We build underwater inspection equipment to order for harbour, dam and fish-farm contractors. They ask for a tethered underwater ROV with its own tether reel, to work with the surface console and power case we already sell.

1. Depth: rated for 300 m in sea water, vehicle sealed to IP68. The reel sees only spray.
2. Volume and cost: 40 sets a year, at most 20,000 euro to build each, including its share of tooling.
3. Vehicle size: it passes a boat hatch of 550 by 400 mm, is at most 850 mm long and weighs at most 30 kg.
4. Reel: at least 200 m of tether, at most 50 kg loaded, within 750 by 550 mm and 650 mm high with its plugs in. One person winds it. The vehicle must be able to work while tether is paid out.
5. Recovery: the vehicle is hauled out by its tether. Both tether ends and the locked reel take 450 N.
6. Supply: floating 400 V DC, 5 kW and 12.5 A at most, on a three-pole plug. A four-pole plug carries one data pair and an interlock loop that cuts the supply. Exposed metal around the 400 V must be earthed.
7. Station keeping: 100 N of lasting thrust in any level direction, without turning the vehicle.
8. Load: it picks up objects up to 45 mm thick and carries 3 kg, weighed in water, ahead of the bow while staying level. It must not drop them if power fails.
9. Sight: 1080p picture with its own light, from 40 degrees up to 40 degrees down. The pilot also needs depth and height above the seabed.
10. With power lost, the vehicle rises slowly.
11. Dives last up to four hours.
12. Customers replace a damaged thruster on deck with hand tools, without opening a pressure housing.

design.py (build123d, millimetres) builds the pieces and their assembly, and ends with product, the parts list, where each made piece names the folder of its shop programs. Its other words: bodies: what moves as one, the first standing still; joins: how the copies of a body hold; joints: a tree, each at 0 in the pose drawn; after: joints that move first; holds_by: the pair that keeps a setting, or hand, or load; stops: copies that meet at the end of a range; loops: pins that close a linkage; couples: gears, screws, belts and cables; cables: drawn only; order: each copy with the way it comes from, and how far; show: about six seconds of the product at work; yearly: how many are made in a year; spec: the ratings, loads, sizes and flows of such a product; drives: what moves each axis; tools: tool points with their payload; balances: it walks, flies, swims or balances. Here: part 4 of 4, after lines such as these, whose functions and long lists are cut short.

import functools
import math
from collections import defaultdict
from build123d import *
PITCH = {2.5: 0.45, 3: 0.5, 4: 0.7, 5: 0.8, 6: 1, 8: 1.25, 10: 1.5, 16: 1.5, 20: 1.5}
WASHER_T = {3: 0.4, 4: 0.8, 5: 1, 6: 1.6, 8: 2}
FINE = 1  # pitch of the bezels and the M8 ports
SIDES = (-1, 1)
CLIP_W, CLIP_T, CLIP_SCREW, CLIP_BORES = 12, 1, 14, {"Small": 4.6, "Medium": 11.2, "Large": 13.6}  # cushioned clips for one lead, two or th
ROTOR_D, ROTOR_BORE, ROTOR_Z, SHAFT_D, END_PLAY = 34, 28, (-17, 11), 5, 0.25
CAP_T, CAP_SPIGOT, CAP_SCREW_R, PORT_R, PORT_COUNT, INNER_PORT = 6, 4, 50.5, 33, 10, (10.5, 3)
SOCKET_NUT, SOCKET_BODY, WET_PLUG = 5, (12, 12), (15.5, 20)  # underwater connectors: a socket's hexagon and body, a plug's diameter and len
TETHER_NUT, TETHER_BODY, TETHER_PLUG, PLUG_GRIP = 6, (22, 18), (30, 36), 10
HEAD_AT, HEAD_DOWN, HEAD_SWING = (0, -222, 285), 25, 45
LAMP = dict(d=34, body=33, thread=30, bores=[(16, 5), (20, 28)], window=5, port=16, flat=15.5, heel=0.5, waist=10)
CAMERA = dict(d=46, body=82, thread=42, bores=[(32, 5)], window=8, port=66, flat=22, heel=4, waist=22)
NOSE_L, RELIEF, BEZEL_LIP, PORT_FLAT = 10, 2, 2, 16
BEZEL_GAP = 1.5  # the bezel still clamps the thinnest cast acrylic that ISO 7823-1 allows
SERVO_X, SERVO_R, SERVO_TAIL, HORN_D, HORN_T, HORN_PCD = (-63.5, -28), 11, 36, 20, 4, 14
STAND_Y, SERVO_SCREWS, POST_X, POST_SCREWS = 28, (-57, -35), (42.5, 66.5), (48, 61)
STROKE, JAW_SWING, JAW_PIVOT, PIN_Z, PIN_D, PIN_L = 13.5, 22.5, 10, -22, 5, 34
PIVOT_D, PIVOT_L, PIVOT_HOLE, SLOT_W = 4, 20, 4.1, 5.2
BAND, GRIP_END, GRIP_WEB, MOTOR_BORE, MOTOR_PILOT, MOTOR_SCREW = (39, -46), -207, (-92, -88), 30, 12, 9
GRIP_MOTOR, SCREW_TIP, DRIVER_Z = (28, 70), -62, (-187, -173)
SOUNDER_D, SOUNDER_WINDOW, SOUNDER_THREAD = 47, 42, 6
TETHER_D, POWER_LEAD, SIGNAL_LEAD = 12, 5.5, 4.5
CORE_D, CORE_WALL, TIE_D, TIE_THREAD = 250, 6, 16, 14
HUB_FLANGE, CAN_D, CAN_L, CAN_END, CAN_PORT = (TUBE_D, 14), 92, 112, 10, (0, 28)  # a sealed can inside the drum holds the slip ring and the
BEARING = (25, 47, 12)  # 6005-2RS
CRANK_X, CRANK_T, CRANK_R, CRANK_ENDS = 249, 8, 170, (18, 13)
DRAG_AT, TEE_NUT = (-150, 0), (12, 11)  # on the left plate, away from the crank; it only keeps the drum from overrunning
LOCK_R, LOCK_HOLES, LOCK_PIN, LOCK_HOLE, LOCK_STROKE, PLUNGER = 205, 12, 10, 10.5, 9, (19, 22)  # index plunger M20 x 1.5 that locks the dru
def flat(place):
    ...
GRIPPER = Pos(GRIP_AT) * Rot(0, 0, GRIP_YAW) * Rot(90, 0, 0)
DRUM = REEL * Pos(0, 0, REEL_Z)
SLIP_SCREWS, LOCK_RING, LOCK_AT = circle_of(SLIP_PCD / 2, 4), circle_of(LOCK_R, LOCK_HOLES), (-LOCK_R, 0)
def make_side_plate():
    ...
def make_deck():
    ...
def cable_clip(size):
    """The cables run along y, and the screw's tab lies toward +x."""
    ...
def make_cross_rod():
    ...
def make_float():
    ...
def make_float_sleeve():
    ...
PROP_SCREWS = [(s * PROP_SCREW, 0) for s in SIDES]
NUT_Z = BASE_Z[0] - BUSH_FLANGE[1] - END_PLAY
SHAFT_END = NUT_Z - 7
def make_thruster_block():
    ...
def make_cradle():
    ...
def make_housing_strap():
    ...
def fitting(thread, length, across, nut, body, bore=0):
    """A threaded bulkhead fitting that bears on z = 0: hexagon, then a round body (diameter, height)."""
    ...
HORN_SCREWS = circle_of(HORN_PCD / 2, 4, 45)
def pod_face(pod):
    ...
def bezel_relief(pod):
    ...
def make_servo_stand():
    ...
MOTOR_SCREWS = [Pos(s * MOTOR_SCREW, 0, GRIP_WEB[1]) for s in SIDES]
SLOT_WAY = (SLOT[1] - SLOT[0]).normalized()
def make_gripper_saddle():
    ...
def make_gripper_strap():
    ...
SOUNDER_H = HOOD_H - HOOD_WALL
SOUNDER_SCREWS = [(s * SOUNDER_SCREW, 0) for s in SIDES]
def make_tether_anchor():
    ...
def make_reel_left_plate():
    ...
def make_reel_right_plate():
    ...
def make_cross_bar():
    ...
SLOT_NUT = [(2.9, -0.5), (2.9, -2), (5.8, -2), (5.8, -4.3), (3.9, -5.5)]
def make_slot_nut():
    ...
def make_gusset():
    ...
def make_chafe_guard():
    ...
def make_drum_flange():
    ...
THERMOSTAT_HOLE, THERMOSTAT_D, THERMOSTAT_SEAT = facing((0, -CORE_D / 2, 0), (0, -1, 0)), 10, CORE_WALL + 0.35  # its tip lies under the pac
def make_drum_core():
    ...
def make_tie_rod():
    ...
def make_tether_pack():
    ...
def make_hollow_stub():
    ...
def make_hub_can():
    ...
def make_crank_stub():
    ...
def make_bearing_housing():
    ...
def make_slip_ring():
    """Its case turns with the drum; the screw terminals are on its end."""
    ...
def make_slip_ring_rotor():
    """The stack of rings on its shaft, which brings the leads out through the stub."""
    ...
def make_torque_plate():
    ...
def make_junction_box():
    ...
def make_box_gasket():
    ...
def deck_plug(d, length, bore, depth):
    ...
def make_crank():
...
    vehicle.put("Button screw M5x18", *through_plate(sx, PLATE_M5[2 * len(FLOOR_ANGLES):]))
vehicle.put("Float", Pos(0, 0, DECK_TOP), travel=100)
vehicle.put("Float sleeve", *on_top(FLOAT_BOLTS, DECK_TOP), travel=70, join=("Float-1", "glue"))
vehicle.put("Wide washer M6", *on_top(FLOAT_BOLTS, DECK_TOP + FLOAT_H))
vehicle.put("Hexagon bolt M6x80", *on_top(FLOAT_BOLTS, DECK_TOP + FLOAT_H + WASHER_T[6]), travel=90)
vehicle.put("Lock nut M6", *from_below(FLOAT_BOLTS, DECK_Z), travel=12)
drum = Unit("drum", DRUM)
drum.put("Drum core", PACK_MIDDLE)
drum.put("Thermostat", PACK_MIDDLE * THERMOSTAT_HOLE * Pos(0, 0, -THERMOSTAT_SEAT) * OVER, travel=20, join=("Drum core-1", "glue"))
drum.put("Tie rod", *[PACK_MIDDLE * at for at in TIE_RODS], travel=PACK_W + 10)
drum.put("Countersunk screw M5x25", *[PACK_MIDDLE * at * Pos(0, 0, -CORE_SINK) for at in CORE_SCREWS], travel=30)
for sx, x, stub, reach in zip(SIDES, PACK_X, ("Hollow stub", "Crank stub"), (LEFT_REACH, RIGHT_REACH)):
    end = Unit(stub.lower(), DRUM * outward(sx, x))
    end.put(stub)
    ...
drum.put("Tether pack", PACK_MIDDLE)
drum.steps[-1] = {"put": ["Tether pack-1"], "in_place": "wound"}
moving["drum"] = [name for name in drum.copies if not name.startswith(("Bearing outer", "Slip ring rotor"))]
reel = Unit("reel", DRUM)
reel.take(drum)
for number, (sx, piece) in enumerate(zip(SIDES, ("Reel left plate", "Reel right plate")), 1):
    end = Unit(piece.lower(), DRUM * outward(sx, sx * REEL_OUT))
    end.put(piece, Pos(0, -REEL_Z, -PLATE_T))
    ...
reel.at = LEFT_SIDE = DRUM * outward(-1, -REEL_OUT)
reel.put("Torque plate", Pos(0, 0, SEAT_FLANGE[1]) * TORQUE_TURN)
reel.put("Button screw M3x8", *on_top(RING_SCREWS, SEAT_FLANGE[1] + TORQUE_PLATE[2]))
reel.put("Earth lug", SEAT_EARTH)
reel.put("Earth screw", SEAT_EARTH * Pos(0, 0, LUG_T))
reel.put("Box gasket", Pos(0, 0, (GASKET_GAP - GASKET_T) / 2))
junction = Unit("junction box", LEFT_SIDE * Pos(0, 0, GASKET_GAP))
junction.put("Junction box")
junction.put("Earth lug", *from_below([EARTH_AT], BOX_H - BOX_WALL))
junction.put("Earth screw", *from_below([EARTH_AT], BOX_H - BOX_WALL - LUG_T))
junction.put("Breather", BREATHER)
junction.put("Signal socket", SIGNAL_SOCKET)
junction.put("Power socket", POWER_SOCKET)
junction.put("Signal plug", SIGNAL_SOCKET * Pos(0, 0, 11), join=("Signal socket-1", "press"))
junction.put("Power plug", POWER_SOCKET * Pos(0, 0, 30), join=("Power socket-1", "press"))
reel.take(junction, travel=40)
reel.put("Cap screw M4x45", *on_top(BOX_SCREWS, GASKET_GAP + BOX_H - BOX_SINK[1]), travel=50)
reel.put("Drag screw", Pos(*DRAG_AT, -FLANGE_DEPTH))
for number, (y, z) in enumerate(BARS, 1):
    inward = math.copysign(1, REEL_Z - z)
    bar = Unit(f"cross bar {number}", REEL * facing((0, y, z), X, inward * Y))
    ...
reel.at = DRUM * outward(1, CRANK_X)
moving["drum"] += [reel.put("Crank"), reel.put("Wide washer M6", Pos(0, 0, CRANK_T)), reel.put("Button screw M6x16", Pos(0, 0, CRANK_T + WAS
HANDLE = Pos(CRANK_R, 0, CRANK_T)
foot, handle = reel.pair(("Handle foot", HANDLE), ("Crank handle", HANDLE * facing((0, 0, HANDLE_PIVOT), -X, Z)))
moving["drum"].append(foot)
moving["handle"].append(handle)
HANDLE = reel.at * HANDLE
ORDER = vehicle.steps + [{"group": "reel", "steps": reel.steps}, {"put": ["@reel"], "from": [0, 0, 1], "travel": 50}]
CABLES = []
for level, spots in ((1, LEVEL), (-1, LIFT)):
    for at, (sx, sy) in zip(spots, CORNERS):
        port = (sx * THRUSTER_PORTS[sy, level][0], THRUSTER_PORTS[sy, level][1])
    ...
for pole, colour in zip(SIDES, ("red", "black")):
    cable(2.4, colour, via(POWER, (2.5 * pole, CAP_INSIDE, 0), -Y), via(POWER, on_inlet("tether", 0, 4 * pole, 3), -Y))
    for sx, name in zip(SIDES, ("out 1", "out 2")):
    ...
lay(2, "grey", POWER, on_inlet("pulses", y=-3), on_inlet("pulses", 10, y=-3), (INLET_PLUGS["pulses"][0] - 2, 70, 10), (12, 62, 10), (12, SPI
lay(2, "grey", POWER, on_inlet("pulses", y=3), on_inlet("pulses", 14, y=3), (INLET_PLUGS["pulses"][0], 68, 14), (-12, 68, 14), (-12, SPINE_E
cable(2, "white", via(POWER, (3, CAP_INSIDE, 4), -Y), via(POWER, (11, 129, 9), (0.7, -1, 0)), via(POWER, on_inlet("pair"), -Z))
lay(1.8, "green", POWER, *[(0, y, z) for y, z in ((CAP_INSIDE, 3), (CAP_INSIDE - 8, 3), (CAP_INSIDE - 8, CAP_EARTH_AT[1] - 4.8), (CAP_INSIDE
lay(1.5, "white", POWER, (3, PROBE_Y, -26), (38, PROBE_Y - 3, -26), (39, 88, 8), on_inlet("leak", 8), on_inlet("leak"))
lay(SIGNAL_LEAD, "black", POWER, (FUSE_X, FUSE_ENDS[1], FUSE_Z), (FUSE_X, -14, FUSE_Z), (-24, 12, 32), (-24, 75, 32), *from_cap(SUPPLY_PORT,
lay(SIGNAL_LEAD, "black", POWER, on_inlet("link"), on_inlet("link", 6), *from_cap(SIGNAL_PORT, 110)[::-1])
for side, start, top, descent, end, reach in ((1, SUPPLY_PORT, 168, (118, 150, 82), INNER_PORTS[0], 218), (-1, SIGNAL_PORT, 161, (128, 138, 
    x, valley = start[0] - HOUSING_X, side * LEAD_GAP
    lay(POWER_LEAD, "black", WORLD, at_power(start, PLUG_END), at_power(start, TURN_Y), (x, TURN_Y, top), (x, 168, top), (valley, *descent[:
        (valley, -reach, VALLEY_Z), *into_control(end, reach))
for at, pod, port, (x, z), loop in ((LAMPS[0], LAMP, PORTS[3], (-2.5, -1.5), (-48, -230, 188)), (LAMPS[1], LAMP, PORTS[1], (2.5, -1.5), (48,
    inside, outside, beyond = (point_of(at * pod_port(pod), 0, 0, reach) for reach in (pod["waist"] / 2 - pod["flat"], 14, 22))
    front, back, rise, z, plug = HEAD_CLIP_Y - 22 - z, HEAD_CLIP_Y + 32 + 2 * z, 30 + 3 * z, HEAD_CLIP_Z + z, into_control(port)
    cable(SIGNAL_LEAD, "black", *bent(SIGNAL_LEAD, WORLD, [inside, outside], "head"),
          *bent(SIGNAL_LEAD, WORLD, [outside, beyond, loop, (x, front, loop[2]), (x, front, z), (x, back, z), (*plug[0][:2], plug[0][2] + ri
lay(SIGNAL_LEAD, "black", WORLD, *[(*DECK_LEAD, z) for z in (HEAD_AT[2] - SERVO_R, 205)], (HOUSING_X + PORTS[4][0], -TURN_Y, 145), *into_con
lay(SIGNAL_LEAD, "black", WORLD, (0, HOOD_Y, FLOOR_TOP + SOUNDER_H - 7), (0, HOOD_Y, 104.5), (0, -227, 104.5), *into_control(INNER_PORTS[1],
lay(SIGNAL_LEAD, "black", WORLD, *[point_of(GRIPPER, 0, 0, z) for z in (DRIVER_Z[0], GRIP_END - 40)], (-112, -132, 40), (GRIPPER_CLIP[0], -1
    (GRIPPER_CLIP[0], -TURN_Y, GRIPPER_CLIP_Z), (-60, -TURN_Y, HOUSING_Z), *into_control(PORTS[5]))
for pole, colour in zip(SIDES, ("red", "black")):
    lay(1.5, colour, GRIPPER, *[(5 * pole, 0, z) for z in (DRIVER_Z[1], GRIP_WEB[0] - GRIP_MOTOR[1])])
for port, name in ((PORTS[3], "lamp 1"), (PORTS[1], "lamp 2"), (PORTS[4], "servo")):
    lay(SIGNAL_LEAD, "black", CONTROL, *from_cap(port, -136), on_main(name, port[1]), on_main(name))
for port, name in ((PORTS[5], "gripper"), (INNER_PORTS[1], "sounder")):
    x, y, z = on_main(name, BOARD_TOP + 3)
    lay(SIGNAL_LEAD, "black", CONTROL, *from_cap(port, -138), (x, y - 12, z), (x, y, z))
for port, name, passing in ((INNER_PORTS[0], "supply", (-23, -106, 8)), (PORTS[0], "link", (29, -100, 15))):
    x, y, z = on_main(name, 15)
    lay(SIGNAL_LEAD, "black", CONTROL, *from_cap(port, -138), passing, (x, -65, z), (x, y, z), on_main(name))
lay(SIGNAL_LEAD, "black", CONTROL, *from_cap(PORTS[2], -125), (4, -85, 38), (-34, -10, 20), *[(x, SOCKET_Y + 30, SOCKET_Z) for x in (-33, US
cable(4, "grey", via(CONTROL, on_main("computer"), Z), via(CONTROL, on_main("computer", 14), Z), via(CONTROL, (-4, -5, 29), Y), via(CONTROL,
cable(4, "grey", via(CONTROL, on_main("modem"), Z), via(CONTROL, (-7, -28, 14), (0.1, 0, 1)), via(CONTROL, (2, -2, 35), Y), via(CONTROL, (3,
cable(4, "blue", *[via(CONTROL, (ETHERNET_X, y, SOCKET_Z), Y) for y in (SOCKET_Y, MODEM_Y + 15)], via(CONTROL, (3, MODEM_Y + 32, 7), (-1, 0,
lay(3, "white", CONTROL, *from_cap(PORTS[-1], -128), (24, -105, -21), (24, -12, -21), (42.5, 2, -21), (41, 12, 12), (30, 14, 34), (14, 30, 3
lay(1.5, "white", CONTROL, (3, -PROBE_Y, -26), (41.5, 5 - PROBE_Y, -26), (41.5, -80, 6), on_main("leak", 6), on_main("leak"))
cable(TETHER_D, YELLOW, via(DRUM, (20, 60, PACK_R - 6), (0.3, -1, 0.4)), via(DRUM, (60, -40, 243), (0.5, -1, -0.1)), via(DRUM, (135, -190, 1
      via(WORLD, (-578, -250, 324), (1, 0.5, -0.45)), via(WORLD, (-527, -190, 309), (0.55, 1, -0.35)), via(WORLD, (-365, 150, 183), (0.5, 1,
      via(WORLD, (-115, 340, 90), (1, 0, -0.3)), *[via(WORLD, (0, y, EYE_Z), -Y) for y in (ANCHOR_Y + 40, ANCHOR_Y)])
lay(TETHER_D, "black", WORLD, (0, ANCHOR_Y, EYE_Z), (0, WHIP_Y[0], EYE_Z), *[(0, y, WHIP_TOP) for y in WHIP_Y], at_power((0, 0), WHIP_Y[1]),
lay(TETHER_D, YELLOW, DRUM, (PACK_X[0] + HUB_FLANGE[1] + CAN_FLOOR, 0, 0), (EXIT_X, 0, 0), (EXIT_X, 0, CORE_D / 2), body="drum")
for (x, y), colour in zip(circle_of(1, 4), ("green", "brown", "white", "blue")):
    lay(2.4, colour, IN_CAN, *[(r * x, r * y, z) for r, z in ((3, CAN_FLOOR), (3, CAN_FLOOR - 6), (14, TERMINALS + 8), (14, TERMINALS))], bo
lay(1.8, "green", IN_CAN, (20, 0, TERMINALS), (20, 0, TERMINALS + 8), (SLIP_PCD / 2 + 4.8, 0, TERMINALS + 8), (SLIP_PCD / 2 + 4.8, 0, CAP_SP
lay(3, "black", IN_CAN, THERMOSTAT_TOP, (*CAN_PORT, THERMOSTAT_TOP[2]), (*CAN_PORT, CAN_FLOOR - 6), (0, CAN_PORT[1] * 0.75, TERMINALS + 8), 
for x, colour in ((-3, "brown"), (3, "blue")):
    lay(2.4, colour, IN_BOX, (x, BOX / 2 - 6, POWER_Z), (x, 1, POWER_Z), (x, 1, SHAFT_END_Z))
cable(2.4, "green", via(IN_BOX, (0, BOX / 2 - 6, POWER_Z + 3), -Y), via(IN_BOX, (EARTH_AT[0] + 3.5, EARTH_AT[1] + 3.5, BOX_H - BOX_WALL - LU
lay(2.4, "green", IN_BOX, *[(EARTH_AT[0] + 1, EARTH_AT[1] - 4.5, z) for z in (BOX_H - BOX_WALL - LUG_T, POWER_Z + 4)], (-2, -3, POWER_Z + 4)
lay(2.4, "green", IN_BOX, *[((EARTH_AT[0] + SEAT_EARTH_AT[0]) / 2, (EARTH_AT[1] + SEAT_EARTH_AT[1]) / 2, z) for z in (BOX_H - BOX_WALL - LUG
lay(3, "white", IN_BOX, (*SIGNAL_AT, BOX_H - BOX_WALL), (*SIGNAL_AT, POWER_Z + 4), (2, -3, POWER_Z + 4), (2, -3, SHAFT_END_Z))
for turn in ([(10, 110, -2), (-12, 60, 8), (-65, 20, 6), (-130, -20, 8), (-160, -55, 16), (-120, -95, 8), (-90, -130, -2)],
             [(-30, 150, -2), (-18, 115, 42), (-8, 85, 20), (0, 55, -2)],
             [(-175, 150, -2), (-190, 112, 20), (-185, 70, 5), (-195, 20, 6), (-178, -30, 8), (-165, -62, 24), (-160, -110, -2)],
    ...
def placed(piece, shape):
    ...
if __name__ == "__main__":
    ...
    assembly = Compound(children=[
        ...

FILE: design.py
        *placed("Large cable clip", cable_clip("Large")),  # Large cable clip
        *placed("Red penetrator", fitting(8, 6, 12, 4, (11, 9), 5)),  # Red penetrator
        *placed("Tether anchor", make_tether_anchor()),  # Tether anchor
        *placed("Strain relief", fitting(20, 10, 24, 6, (22, 18), TETHER_D + 0.2)),  # Strain relief
        *placed("Gland nut", nut(20, 24, 5, 5)),  # Gland nut
        *placed("Cradle", make_cradle()),  # Cradle
        *placed("Housing strap", make_housing_strap()),  # Housing strap
        *placed("Gripper saddle", make_gripper_saddle()),  # Gripper saddle
        *placed("Gripper strap", make_gripper_strap()),  # Gripper strap
        *placed("Side plate", make_side_plate()),  # Side plate
        *placed("Thruster block", make_thruster_block()),  # Thruster block
        *placed("Cross rod", make_cross_rod()),  # Cross rod
        *placed("Deck", make_deck()),  # Deck
        *placed("Servo stand", make_servo_stand()),  # Servo stand
        *placed("Float", make_float()),  # Float
        *placed("Float sleeve", make_float_sleeve()),  # Float sleeve
        *placed("Drum core", make_drum_core()),  # Drum core
        *placed("Tie rod", make_tie_rod()),  # Tie rod
        *placed("Hollow stub", make_hollow_stub()),  # Hollow stub
        *placed("Drum flange", make_drum_flange()),  # Drum flange
        *placed("Hub can", make_hub_can()),  # Hub can
        *placed("Tether clamp", fitting(20, CAN_END, 24, 6, (22, 18), TETHER_D + 0.2)),  # Tether clamp
        *placed("Thermostat", fitting(THERMOSTAT_D - 0.2, CORE_WALL, 16, 5, (10, 10))),  # Thermostat
        *placed("Bearing inner ring", ring(BEARING[0], 32, 0, BEARING[2])),  # Bearing inner ring
        *placed("Bearing outer ring", ring(32.2, BEARING[1], 0, BEARING[2])),  # Bearing outer ring
        *placed("Crank stub", make_crank_stub()),  # Crank stub
        *placed("Tether pack", make_tether_pack()),  # Tether pack
        *placed("Reel left plate", make_reel_left_plate()),  # Reel left plate
        *placed("Bearing housing", make_bearing_housing()),  # Bearing housing
        *placed("Insert M4", ring(4, 5, -8, 0)),  # Insert M4
        *placed("Slip ring", make_slip_ring()),  # Slip ring
        *placed("Slip ring rotor", make_slip_ring_rotor()),  # Slip ring rotor
        *placed("Torque plate", make_torque_plate()),  # Torque plate
        *placed("Lock plunger", make_lock_plunger()),  # Lock plunger
        *placed("Lock pin", make_lock_pin()),  # Lock pin
        *placed("Box gasket", make_box_gasket()),  # Box gasket
        *placed("Junction box", make_junction_box()),  # Junction box
        *placed("Breather", fitting(10, 5, 14, 3, (14, 5))),  # Breather
        *placed("Signal socket", fitting(10, 5, 14, 3, (12, 8))),  # Signal socket
        *placed("Power socket", fitting(16, 6, 22, 4, (20, 26))),  # Power socket
        *placed("Signal plug", deck_plug(16, 38, 12, 7)),  # Signal plug
        *placed("Power plug", deck_plug(25, 44, 20, 8)),  # Power plug
        *placed("Reel right plate", make_reel_right_plate()),  # Reel right plate
        *placed("Tee nut", make_tee_nut()),  # Tee nut
        *placed("Cross bar", make_cross_bar()),  # Cross bar
        *placed("Gusset", make_gusset()),  # Gusset
        *placed("Slot nut", make_slot_nut()),  # Slot nut
        *placed("Chafe guard", make_chafe_guard()),  # Chafe guard
        *placed("Crank", make_crank()),  # Crank
        *placed("Handle foot", make_handle_foot()),  # Handle foot
        *placed("Crank handle", make_crank_handle()),  # Crank handle
        *placed("Drag screw", make_drag_screw()),  # Drag screw
        *placed("Button screw M3x10", button_screw(3, 10)),  # Button screw M3x10
        *placed("Button screw M3x22", button_screw(3, 22)),  # Button screw M3x22
        *placed("Button screw M3x8", button_screw(3, 8)),  # Button screw M3x8
        *placed("Button screw M4x20", button_screw(4, 20)),  # Button screw M4x20
        *placed("Button screw M4x8", button_screw(4, 8)),  # Button screw M4x8
        *placed("Button screw M5x16", button_screw(5, 16)),  # Button screw M5x16
        *placed("Button screw M5x18", button_screw(5, 18)),  # Button screw M5x18
        *placed("Button screw M5x20", button_screw(5, 20)),  # Button screw M5x20
        *placed("Button screw M5x22", button_screw(5, 22)),  # Button screw M5x22
        *placed("Button screw M6x16", button_screw(6, 16)),  # Button screw M6x16
        *placed("Button screw M6x20", button_screw(6, 20)),  # Button screw M6x20
        *placed("Button screw M8x25", button_screw(8, 25)),  # Button screw M8x25
        *placed("Cap screw M2.5x25", cap_screw(2.5, 25)),  # Cap screw M2.5x25
        *placed("Cap screw M3x10", cap_screw(3, 10)),  # Cap screw M3x10
        *placed("Cap screw M3x12", cap_screw(3, 12)),  # Cap screw M3x12
        *placed("Cap screw M3x18", cap_screw(3, 18)),  # Cap screw M3x18
        *placed("Cap screw M3x8", cap_screw(3, 8)),  # Cap screw M3x8
        *placed("Cap screw M4x45", cap_screw(4, 45)),  # Cap screw M4x45
        *placed("Cap screw M5x10", cap_screw(5, 10)),  # Cap screw M5x10
        *placed("Cap screw M5x25", cap_screw(5, 25)),  # Cap screw M5x25
        *placed("Cap screw M5x65", cap_screw(5, 65)),  # Cap screw M5x65
        *placed("Cap screw M6x110", cap_screw(6, 110)),  # Cap screw M6x110
        *placed("Countersunk screw M5x25", countersunk_screw(5, 25)),  # Countersunk screw M5x25
        *placed("Hexagon bolt M6x80", hexagon_bolt(6, 80)),  # Hexagon bolt M6x80
        *placed("Lock nut M3", nut(3, 5.5, 2.4, 4)),  # Lock nut M3
        *placed("Lock nut M4", nut(4, 7, 3.2, 5)),  # Lock nut M4
        *placed("Lock nut M5", nut(5, 8, 4.7, 6.2)),  # Lock nut M5
        *placed("Lock nut M6", nut(6, 10, 5.2, 7)),  # Lock nut M6
        *placed("O-ring 22x1.5", o_ring(22, 1.5)),  # O-ring 22x1.5
        *placed("O-ring 25x2", o_ring(25, 2)),  # O-ring 25x2
        *placed("O-ring 27x2", o_ring(27, 2)),  # O-ring 27x2
        *placed("O-ring 34x1.5", o_ring(34, 1.5)),  # O-ring 34x1.5
        *placed("O-ring 9.5x1.5", o_ring(9.5, 1.5)),  # O-ring 9.5x1.5
        *placed("O-ring 84x2.5", o_ring(84, 2.5)),  # O-ring 84x2.5
        *placed("O-ring 96x3", o_ring(96, 3)),  # O-ring 96x3
        *placed("Tapping screw 2.9x9.5", tapping_screw(2.9, 9.5)),  # Tapping screw 2.9x9.5
        *placed("Tapping screw 4.2x22", tapping_screw(4.2, 22)),  # Tapping screw 4.2x22
        *placed("Tapping screw 4.2x9.5", tapping_screw(4.2, 9.5)),  # Tapping screw 4.2x9.5
        *placed("Toothed washer M3", ring(3.2, 6, 0, WASHER_T[3])),  # Toothed washer M3
        *placed("Washer M4", ring(4.3, 9, 0, WASHER_T[4])),  # Washer M4
        *placed("Washer M5", ring(5.3, 10, 0, WASHER_T[5])),  # Washer M5
        *placed("Washer M6", ring(6.4, 12, 0, WASHER_T[6])),  # Washer M6
        *placed("Wide washer M6", ring(6.4, 18, 0, WASHER_T[6])),  # Wide washer M6
        *placed("Wide washer M8", ring(8.4, 24, 0, WASHER_T[8])),  # Wide washer M8
    ])


def made(material, finish, **more):
    return {"material": material, "finish": finish, **more}


def bought(name, finish, grams, **more):
    return {"bought": name, "finish": finish, "grams": grams, **more}


def thread(male, d, start, end, pitch=None):
    return {"male": male, "d": d, "pitch": pitch or PITCH[d], "from": list(start), "to": list(end)}


def stud(d, length, pitch=None):
    return [thread(True, d, (0, 0, 0), (0, 0, -length), pitch)]


def nose_thread(pod, male):
    z0, z1 = (pod["body"] + RELIEF, pod_face(pod)) if male else (pod["body"] + BEZEL_GAP, bezel_relief(pod)[1])
    return [thread(male, pod["thread"], (0, 0, z0), (0, 0, z1), FINE)]


ALUMINIUM, STAINLESS = "aluminium 6061-T6", "stainless steel 316"
BLACK_HDPE, NYLON, ANODISED = made("HDPE", "#1b1c1f plastic"), made("PA12", "#202124 plastic"), made(ALUMINIUM, "black anodised")
MADE = {
    **dict.fromkeys(["Side plate", "Deck", "Floor plate", "Cradle", "Housing strap", "Gripper saddle", "Gripper strap", "Reel left plate", "Reel right plate", "Drum flange"], BLACK_HDPE),
    **dict.fromkeys(["Motor base", "Motor cone", "Right propeller", "Left propeller", "Yoke", "Servo stand", "Pivot post", "Sounder hood"], NYLON),
    **dict.fromkeys(["Frame angle", "Cross rod", "Thruster block", "Housing tube", "Seal flange", "End cap", "Tether cap", "Control cap", "Gripper tube", "Gripper cap",
                     "Cross bar", "Tie rod", "Bearing housing", "Crank", "Jaw"], ANODISED),
    **{f"{name} body": {**ANODISED, "threads": nose_thread(pod, True)} for name, pod in (("Lamp", LAMP), ("Camera", CAMERA))},
    **{f"{name} bezel": {**ANODISED, "threads": nose_thread(pod, False)} for name, pod in (("Lamp", LAMP), ("Camera", CAMERA))},
    **dict.fromkeys(["Lamp window", "Camera window"], made("acrylic", "clear")),
    **dict.fromkeys(["Power tray", "Control tray", "Torque plate"], made("aluminium 5052-H32", "aluminium")),
    **dict.fromkeys(["Inlet board", "Interface board"], made("FR4", "green plastic")),
    **dict.fromkeys(["Ballast", "Push rod", "Cam pin", "Tether anchor", "Float sleeve"], made(STAINLESS, "stainless steel")),
    **dict.fromkeys(["Hollow stub", "Hub can", "Crank stub", "Junction box"], made(ALUMINIUM, "grey anodised")),
    "Duct": made("PC", "#202124 plastic"),
    "Float": made("foam", "#f4c514 paint"),  # closed-cell PVC subsea foam, 250 kg/m3, rated for 300 m; it needs no skin
    "Gripper collar": made(ALUMINIUM, "#d0343c anodised"),
    "Heat bridge": made(ALUMINIUM, "aluminium"),
    "Box gasket": made("rubber EPDM", "black rubber"),
    "Jaw pad": made("rubber EPDM", "black rubber"),
    "Cam slider": made("acetal (POM)", "black plastic"),
    "Hood cover": made("ABS", "black plastic"),
    "Drum core": made("PVC", "dark grey plastic"),
}
# Screws in tapped metal are set with medium thread-locker; those on toothed washers go in dry, and so do those in the ducts, whose polycarbonate it would crack
SCREW_STANDARDS = {"Cap screw": "ISO4762", "Button screw": "ISO7380", "Tapping screw": "TAPPING", "Lock nut": "ISO10511", "Hexagon bolt": "ISO4017", "Washer": "ISO7089", "Countersunk screw": "ISO10642"}
STANDARD = {name: {"bought": f"{SCREW_STANDARDS[kind]} {size}", "material": STAINLESS, "finish": "stainless steel"}
            for name in places for kind, _, size in [name.rpartition(" ")] if kind in SCREW_STANDARDS}
STANDARD |= {name: {"bought": "ORING " + name.split()[1], "material": "rubber NBR"} for name in places if name.startswith("O-ring")}
THRUST_MOTOR_NAME = "frameless outer-rotor brushless motor 24 V 440 W, encapsulated stator 27 x 18 and coated magnet bell with 316 shaft"
HANDLE_NAME = "fold-away revolving handle M8 with detent"
SERVO_NAME = "sealed underwater servo 7.4 V 2 N m with disc horn"
GRIP_MOTOR_NAME = "28 mm planetary gear motor 24 V 20 W 500 rpm with M6 lead screw and thrust bearing"
SLIP_RING_NAME = "flanged slip ring 600 V, 3 x 20 A and 4 x 2 A, with screw terminals"
PLUNGER_NAME = "index plunger M20 x 1.5 with 10 mm pin and rest position"
MOTOR_PLUG_NAME, DATA_PLUG_NAME = "keyed underwater connector, 3 poles, 25 A, 30 bar", "keyed underwater connector, up to 12 poles, 3 A, 30 bar"
TETHER_PLUG_NAME = "keyed underwater connector, 3 poles 600 V 20 A and a data pair, 30 bar"


def wet_connector(name, socket, plug, port, nut, body, grams):
    """A bulkhead socket with its face seal, and the moulded plug whose sleeve screws onto it."""
    d, top = body[0], nut + body[1]
    return {socket: bought(f"{name}: bulkhead socket M{port} with face seal", "black anodised", grams, threads=stud(port, CAP_T + CAP_SPIGOT) + [thread(True, d, (0, 0, top), (0, 0, nut), FINE)]),
            plug: bought(f"{name}: plug with locking sleeve", "black plastic", 0.7 * grams, threads=[thread(False, d, (0, 0, 0), (0, 0, -PLUG_GRIP), FINE)])}


BOUGHT = {
    "Stator": bought(THRUST_MOTOR_NAME, "black plastic", 80),
    "Rotor": bought(THRUST_MOTOR_NAME, "dark grey paint", 65, material=STAINLESS,
                    threads=[thread(True, 4, (0, 0, NUT_Z), (0, 0, SHAFT_END))] + [thread(False, 3, (x, y, ROTOR_Z[1]), (x, y, ROTOR_Z[1] - 5)) for x, y in PROP_SCREWS]),
    "Bush": bought("iglidur flanged bush 5 x 7 x 5", "#d9d2b0 plastic", 0.3, material="acetal (POM)"),
    "Insert M3": {"bought": "INSERT M3x5"},
    "Insert M4": {"bought": "INSERT M4x8"},
    "Insert M5": {"bought": "INSERT M5x8"},
    "Grooved pin": bought("half-length grooved pin ISO 8745 5 x 16", "stainless steel", 2.4, material=STAINLESS),
    "Pivot screw": bought("shoulder screw 4 x 20, M3, A4-70", "stainless steel", 2.8, material=STAINLESS, threads=[thread(True, 3, (0, 0, -PIVOT_L), (0, 0, -PIVOT_L - 4))]),
    "Tee nut": bought("four-prong tee nut M10", "stainless steel", 11, material=STAINLESS, threads=[thread(False, 10, (0, 0, 1.5), (0, 0, -TEE_NUT[1]))]),
    "Tall spacer": bought("nylon spacer 5 x 2.7 x 20", "white plastic", 0.3, material="PA6"),
    "Link fuse": bought("in-line mini blade fuse holder 32 V with 7.5 A fuse", "black plastic", 6),
    "Spacer": bought("nylon spacer 6 x 3.2 x 5", "white plastic", 0.1, material="PA6"),
    **wet_connector(MOTOR_PLUG_NAME, "Motor socket", "Motor plug", 10, SOCKET_NUT, SOCKET_BODY, 10),
    **wet_connector(DATA_PLUG_NAME, "Data socket", "Data plug", 10, SOCKET_NUT, SOCKET_BODY, 10),
    **wet_connector(TETHER_PLUG_NAME, "Tether gland", "Tether plug", 20, TETHER_NUT, TETHER_BODY, 60),
    **{f"{size} cable clip": bought(f"cushioned stainless cable clip for {round(d)} mm", "black rubber", 4) for size, d in CLIP_BORES.items()},
    "Toothed washer M3": bought("toothed lock washer DIN 6798 A 3.2", "stainless steel", 0.05, material=STAINLESS),
    "Bridge screw": bought("shoulder screw 4 x 4, M3, A4-70", "stainless steel", 1.2, material=STAINLESS, threads=[thread(True, 3, (0, 0, -4), (0, 0, -8))]),
    "Thermal pad": bought("self-adhesive thermal pad 0.5 mm, 3 W/m K, with a slip face", "grey rubber", 15, material="silicone"),
    "Wedge lock": bought("five-wedge card retainer clamp 130 x 8, 1500 N, adhesive mount", "black anodised", 22),
    "Rod bush": bought("iglidur sleeve bush 10 x 12 x 8", "#d9d2b0 plastic", 0.4, material="acetal (POM)"),
    "Small penetrator": bought("cable penetrator M8 x 1 with face seal", "black anodised", 4, threads=stud(8, 6, FINE)),
    "Red penetrator": bought("cable penetrator M8 x 1 with face seal, red", "#d0343c anodised", 4, threads=stud(8, 6, FINE)),
    "Vent plug": bought("vacuum test plug M10 with face seal", "black anodised", 9, threads=stud(10, 9)),
    "Anode": bought("zinc anode on a sealed M10 blanking plug", "zinc", 35, threads=stud(10, 9)),
    "Depth sensor": bought("depth and temperature sensor 30 bar, I2C 3.3 V, M10 with face seal", "#d0343c anodised", 12, threads=stud(10, CAP_T + CAP_SPIGOT)),
    "Strain relief": bought("cable gland M20 with aramid clamp, for 12 mm cable", "stainless steel", 60, threads=stud(20, 10)),
    "Tether clamp": bought("sealed cable gland M20 with aramid clamp and face seal, for 12 mm cable", "stainless steel", 60, threads=stud(20, CAN_END)),
    "Gland nut": bought("gland lock nut M20 x 1.5", "stainless steel", 8, threads=[thread(False, 20, (0, 0, 0), (0, 0, 5))]),
    "Converter": bought("isolated full-brick converter, 260 to 420 V in, 24 V 2200 W out, with current limit", "aluminium", 230),
    "Motor controller": bought("four-channel brushless motor controller 24 V, 4 x 35 A, 100 A in all, with current limit, on an aluminium base", "blue plastic", 60),
    "Computer": bought("Raspberry Pi 4 with attitude sensor board 5 V 6 W", "green plastic", 85),
    "Modem": bought("tether Ethernet modem 5 V 2 W", "blue plastic", 30),
    "Leak probe": bought("leak probe 3.3 V on a stalk", "white plastic", 2),
    "LED module": bought("LED module 24 V 15 W 1500 lm with driver, thermal cut-back and reflector", "#f3e6a8 plastic", 14),
    "Camera module": bought("1080p low-light USB camera module 5 V 1 W with lens", "black plastic", 45),
    "Servo": bought(SERVO_NAME, "black anodised", 85, threads=[thread(False, 4, (x, STAND_Y, -SERVO_R), (x, STAND_Y, 8 - SERVO_R)) for x in SERVO_SCREWS]),
    "Servo horn": bought(SERVO_NAME, "aluminium", 5, threads=[thread(False, 3, (x, y, 0), (x, y, -HORN_T)) for x, y in HORN_SCREWS]),
    "Gripper motor": bought(GRIP_MOTOR_NAME, "zinc steel", 170, threads=[thread(False, 3, (*flat(at), GRIP_WEB[0]), (*flat(at), GRIP_WEB[0] - 6)) for at in MOTOR_SCREWS]),
    "Lead screw": bought(GRIP_MOTOR_NAME, "brass", 9, material="phosphor bronze", threads=[thread(True, 6, (0, 0, GRIP_WEB[1]), (0, 0, SCREW_TIP))]),
    "Gripper driver": bought("potted DC motor driver 24 V, current limit set to 0.8 A", "green plastic", 14),
    "Sounder": bought("echo sounder 115 kHz 5 V 0.5 W, 300 m", "black anodised", 135, threads=[thread(False, 8, (0, 0, SOUNDER_H), (0, 0, SOUNDER_H - 7), FINE)]
                      + [thread(False, 3, (x, y, SOUNDER_H), (x, y, SOUNDER_H - SOUNDER_THREAD)) for x, y in SOUNDER_SCREWS]),
    "Tether pack": bought("neutral tether cable 12 mm, 250 m, 2 x 2 mm2, 0.75 mm2 earth and a twisted pair, foamed jacket, wound", "#f4c514 plastic", 29000),
    "Gusset": bought("die-cast corner bracket 36 x 20", "black paint", 22, material="aluminium A380"),
    "Chafe guard": bought("rubber sleeve for 25 mm square bar", "black rubber", 48, material="rubber EPDM"),
    "Bearing inner ring": {"bought": "BEARING 6005"},
    "Bearing outer ring": {"bought": "BEARING 6005"},
    "Slip ring": bought(SLIP_RING_NAME, "black plastic", 230),
    "Slip ring rotor": bought(SLIP_RING_NAME, "black plastic", 90),
    "Thermostat": bought("sealed probe thermostat, opens at 55 C", "stainless steel", 18),
    "Lock plunger": bought(PLUNGER_NAME, "stainless steel", 70, threads=stud(20, PLUNGER[0])),
    "Lock pin": bought(PLUNGER_NAME, "black plastic", 30),
    "Breather": bought("membrane breather plug M10 with seal", "black plastic", 3, threads=stud(10, 5)),
    "Slot nut": bought("slot nut M5 for a 6 mm slot", "stainless steel", 4, material=STAINLESS, threads=[thread(False, 5, (0, 0, SLOT_NUT[0][1]), (0, 0, SLOT_NUT[-1][1]))]),
    "Signal socket": bought("sealed keyed panel socket, 4 poles, M10", "black plastic", 8, threads=stud(10, 5)),
    "Signal plug": bought("sealed keyed plug, 4 poles", "black plastic", 14),
    "Power socket": bought("sealed keyed panel socket 500 V 16 A, 3 poles, M16", "chrome", 40, threads=stud(16, 6)),
    "Power plug": bought("sealed keyed plug 500 V 16 A, 3 poles", "black plastic", 45),
    "Wide washer M6": bought("wide washer ISO 7093 M6", "stainless steel", 3, material=STAINLESS),
    "Wide washer M8": bought("wide washer ISO 7093 M8", "stainless steel", 6, material=STAINLESS),
    "Earth screw": {"bought": "ISO7380 M4x6", "material": STAINLESS, "finish": "stainless steel"},
    "Earth lug": bought("ring lug M4 with toothed lock washer", "brass", 1, material="brass C260"),
    "Handle foot": bought(HANDLE_NAME, "stainless steel", 12, threads=stud(8, CRANK_T)),
    "Crank handle": bought(HANDLE_NAME, "black plastic", 45),

    "Drag screw": bought("star knob screw M10 with nylon tip", "black plastic", 55, threads=[thread(True, 10, (0, 0, 3), (0, 0, DRAG_L))]),
}

GRIP_WAY, GRIP_UP = way_of(GRIPPER), [0, 0, 1]
LEAD = PITCH[6]
THRUST = dict(rated=0.64, peak=0.8, speed=3400 * 6)
SPIN = {name: hand * 360 for name, _, hand in THRUSTERS}

product = {
    "name": "Tethered inspection ROV with reel",
    "yearly": 40,
    "pieces": {**{name: {"folder": name.lower().replace(" ", "_"), **entry} for name, entry in MADE.items()}, **STANDARD, **BOUGHT},
    "bodies": {"frame": [], **moving, "lead screw": ["Lead screw-1"]},
    "joins": joins,
    "joints": [
        *[{"name": name, "type": "hinge", "on": "frame", "moves": name, "at": point_of(at, 0, 0, 0), "axis": way_of(at)} for name, at, _ in THRUSTERS],
        {"name": "tilt", "type": "hinge", "on": "frame", "moves": "head", "at": HEAD_AT, "axis": [-1, 0, 0], "range": [HEAD_DOWN - HEAD_SWING, HEAD_DOWN + HEAD_SWING]},
        {"name": "grip", "type": "slide", "on": "frame", "moves": "push rod", "at": point_of(GRIPPER, 0, 0, PIN_Z), "axis": GRIP_WAY, "range": [0, STROKE]},
        {"name": "lead screw", "type": "hinge", "on": "frame", "moves": "lead screw", "at": point_of(GRIPPER, 0, 0, GRIP_WEB[0]), "axis": GRIP_WAY},
        *[{"name": name, "type": "hinge", "on": "frame", "moves": name, "at": point_of(GRIPPER, s * JAW_PIVOT, 0, 0), "axis": [0, 0, s]} for name, s in zip(JAWS, SIDES)],
        *[{"name": name, "type": "slide", "on": jaw, "moves": name, "at": point_of(GRIPPER, 0, 0, PIN_Z), "axis": way_of(place_of(f"Jaw-{k}"), SLOT_WAY)} for k, (name, jaw) in enumerate(zip(SLIDERS, JAWS), 1)],
        {"name": "reel lock", "type": "slide", "on": "frame", "moves": "lock pin", "at": point_of(LEFT_SIDE, *LOCK_AT, 0), "axis": way_of(LEFT_SIDE), "range": [0, LOCK_STROKE], "holds_by": ["Lock plunger-1", "Lock pin-1"]},
        {"name": "reel", "type": "hinge", "on": "frame", "moves": "drum", "at": point_of(DRUM, 0, 0, 0), "axis": way_of(DRUM, X), "after": {"reel lock": LOCK_STROKE}, "holds_by": ["Lock pin-1", "Drum flange-1"]},
        {"name": "handle", "type": "hinge", "on": "drum", "moves": "handle", "at": point_of(HANDLE, 0, 0, HANDLE_PIVOT), "axis": way_of(HANDLE, Y), "range": [0, 90], "holds_by": ["Handle foot-1", "Crank handle-1"]},  # its grip also revolves
    ],
    "loops": [{"between": [name, "push rod"], "at": point_of(GRIPPER, 0, 0, PIN_Z), "axis": GRIP_UP} for name in SLIDERS],
    "couples": [{"follows": "lead screw", "drive": "grip", "ratio": -360 / LEAD, "between": ["Lead screw-1", "Push rod-1"]}],
    "stops": [{"joint": "grip", "at": 0, "between": ["Jaw-1", "Jaw-2"]}, {"joint": "grip", "at": STROKE, "between": ["Cam slider-1", "Jaw-1"]},
              *[{"joint": "reel lock", "at": at, "between": ["Lock pin-1", "Lock plunger-1"]} for at in (0, LOCK_STROKE)],
              {"joint": "handle", "at": 0, "between": ["Crank handle-1", "Crank-1"]}, {"joint": "handle", "at": 90, "between": ["Crank handle-1", "Handle foot-1"]}],
    "drives": [
        *[{"joint": name, "by": [f"Stator-{k}", f"Rotor-{k}"], **THRUST} for k, (name, _, _) in enumerate(THRUSTERS, 1)],
        {"joint": "tilt", "by": ["Servo-1", "Servo horn-1"], "rated": 1, "peak": 2, "speed": 60},
        {"joint": "grip", "by": ["Gripper motor-1", "Lead screw-1"], "rated": 400, "peak": 500, "speed": 8.3},
    ],
    "tools": [{"on": "Gripper collar-1", "at": point_of(GRIPPER, 0, 0, 35), "payload_kg": 3}],
    "balances": True,
    "cables": CABLES,
    "order": ORDER,
    "show": [
        {"light": True, "move": {"reel lock": LOCK_STROKE, "handle": 90}, "seconds": 0.5},
        {"move": {"reel": 120, "tilt": HEAD_DOWN + HEAD_SWING, **{name: 2 * turn for name, turn in SPIN.items()}}, "seconds": 2, "steady": True},
        {"move": {"reel": 240, "tilt": HEAD_DOWN - HEAD_SWING, "grip": STROKE, **{name: 4 * turn for name, turn in SPIN.items()}}, "seconds": 2, "steady": True},
        {"move": {"reel": 360, "tilt": 0, "grip": 0, **{name: 6 * turn for name, turn in SPIN.items()}}, "seconds": 2, "steady": True},
    ],
    "spec": {
        "grams": 67200,  # an estimate: vehicle 24.2 kg, reel 14 kg, tether 29 kg
        "volts": 400, "watts": 5000, "depth_m": 300, "ip": 68,  # the vehicle's IP number; the reel is only splash-proof
        "work": [{"drive": "grip", "by": "motor", "out": JAWS[1], "travel": JAW_SWING, "newtons": 7500, "rated": 400}],  # 97 N at the tips
        "loads": [{"on": "Strain relief-1", "newtons": 450, "way": [0, 1, 0]}, {"on": "Tether clamp-1", "newtons": 450, "way": way_of(DRUM, X)}],  # the vehicle, hauled out by its tether
    },
}
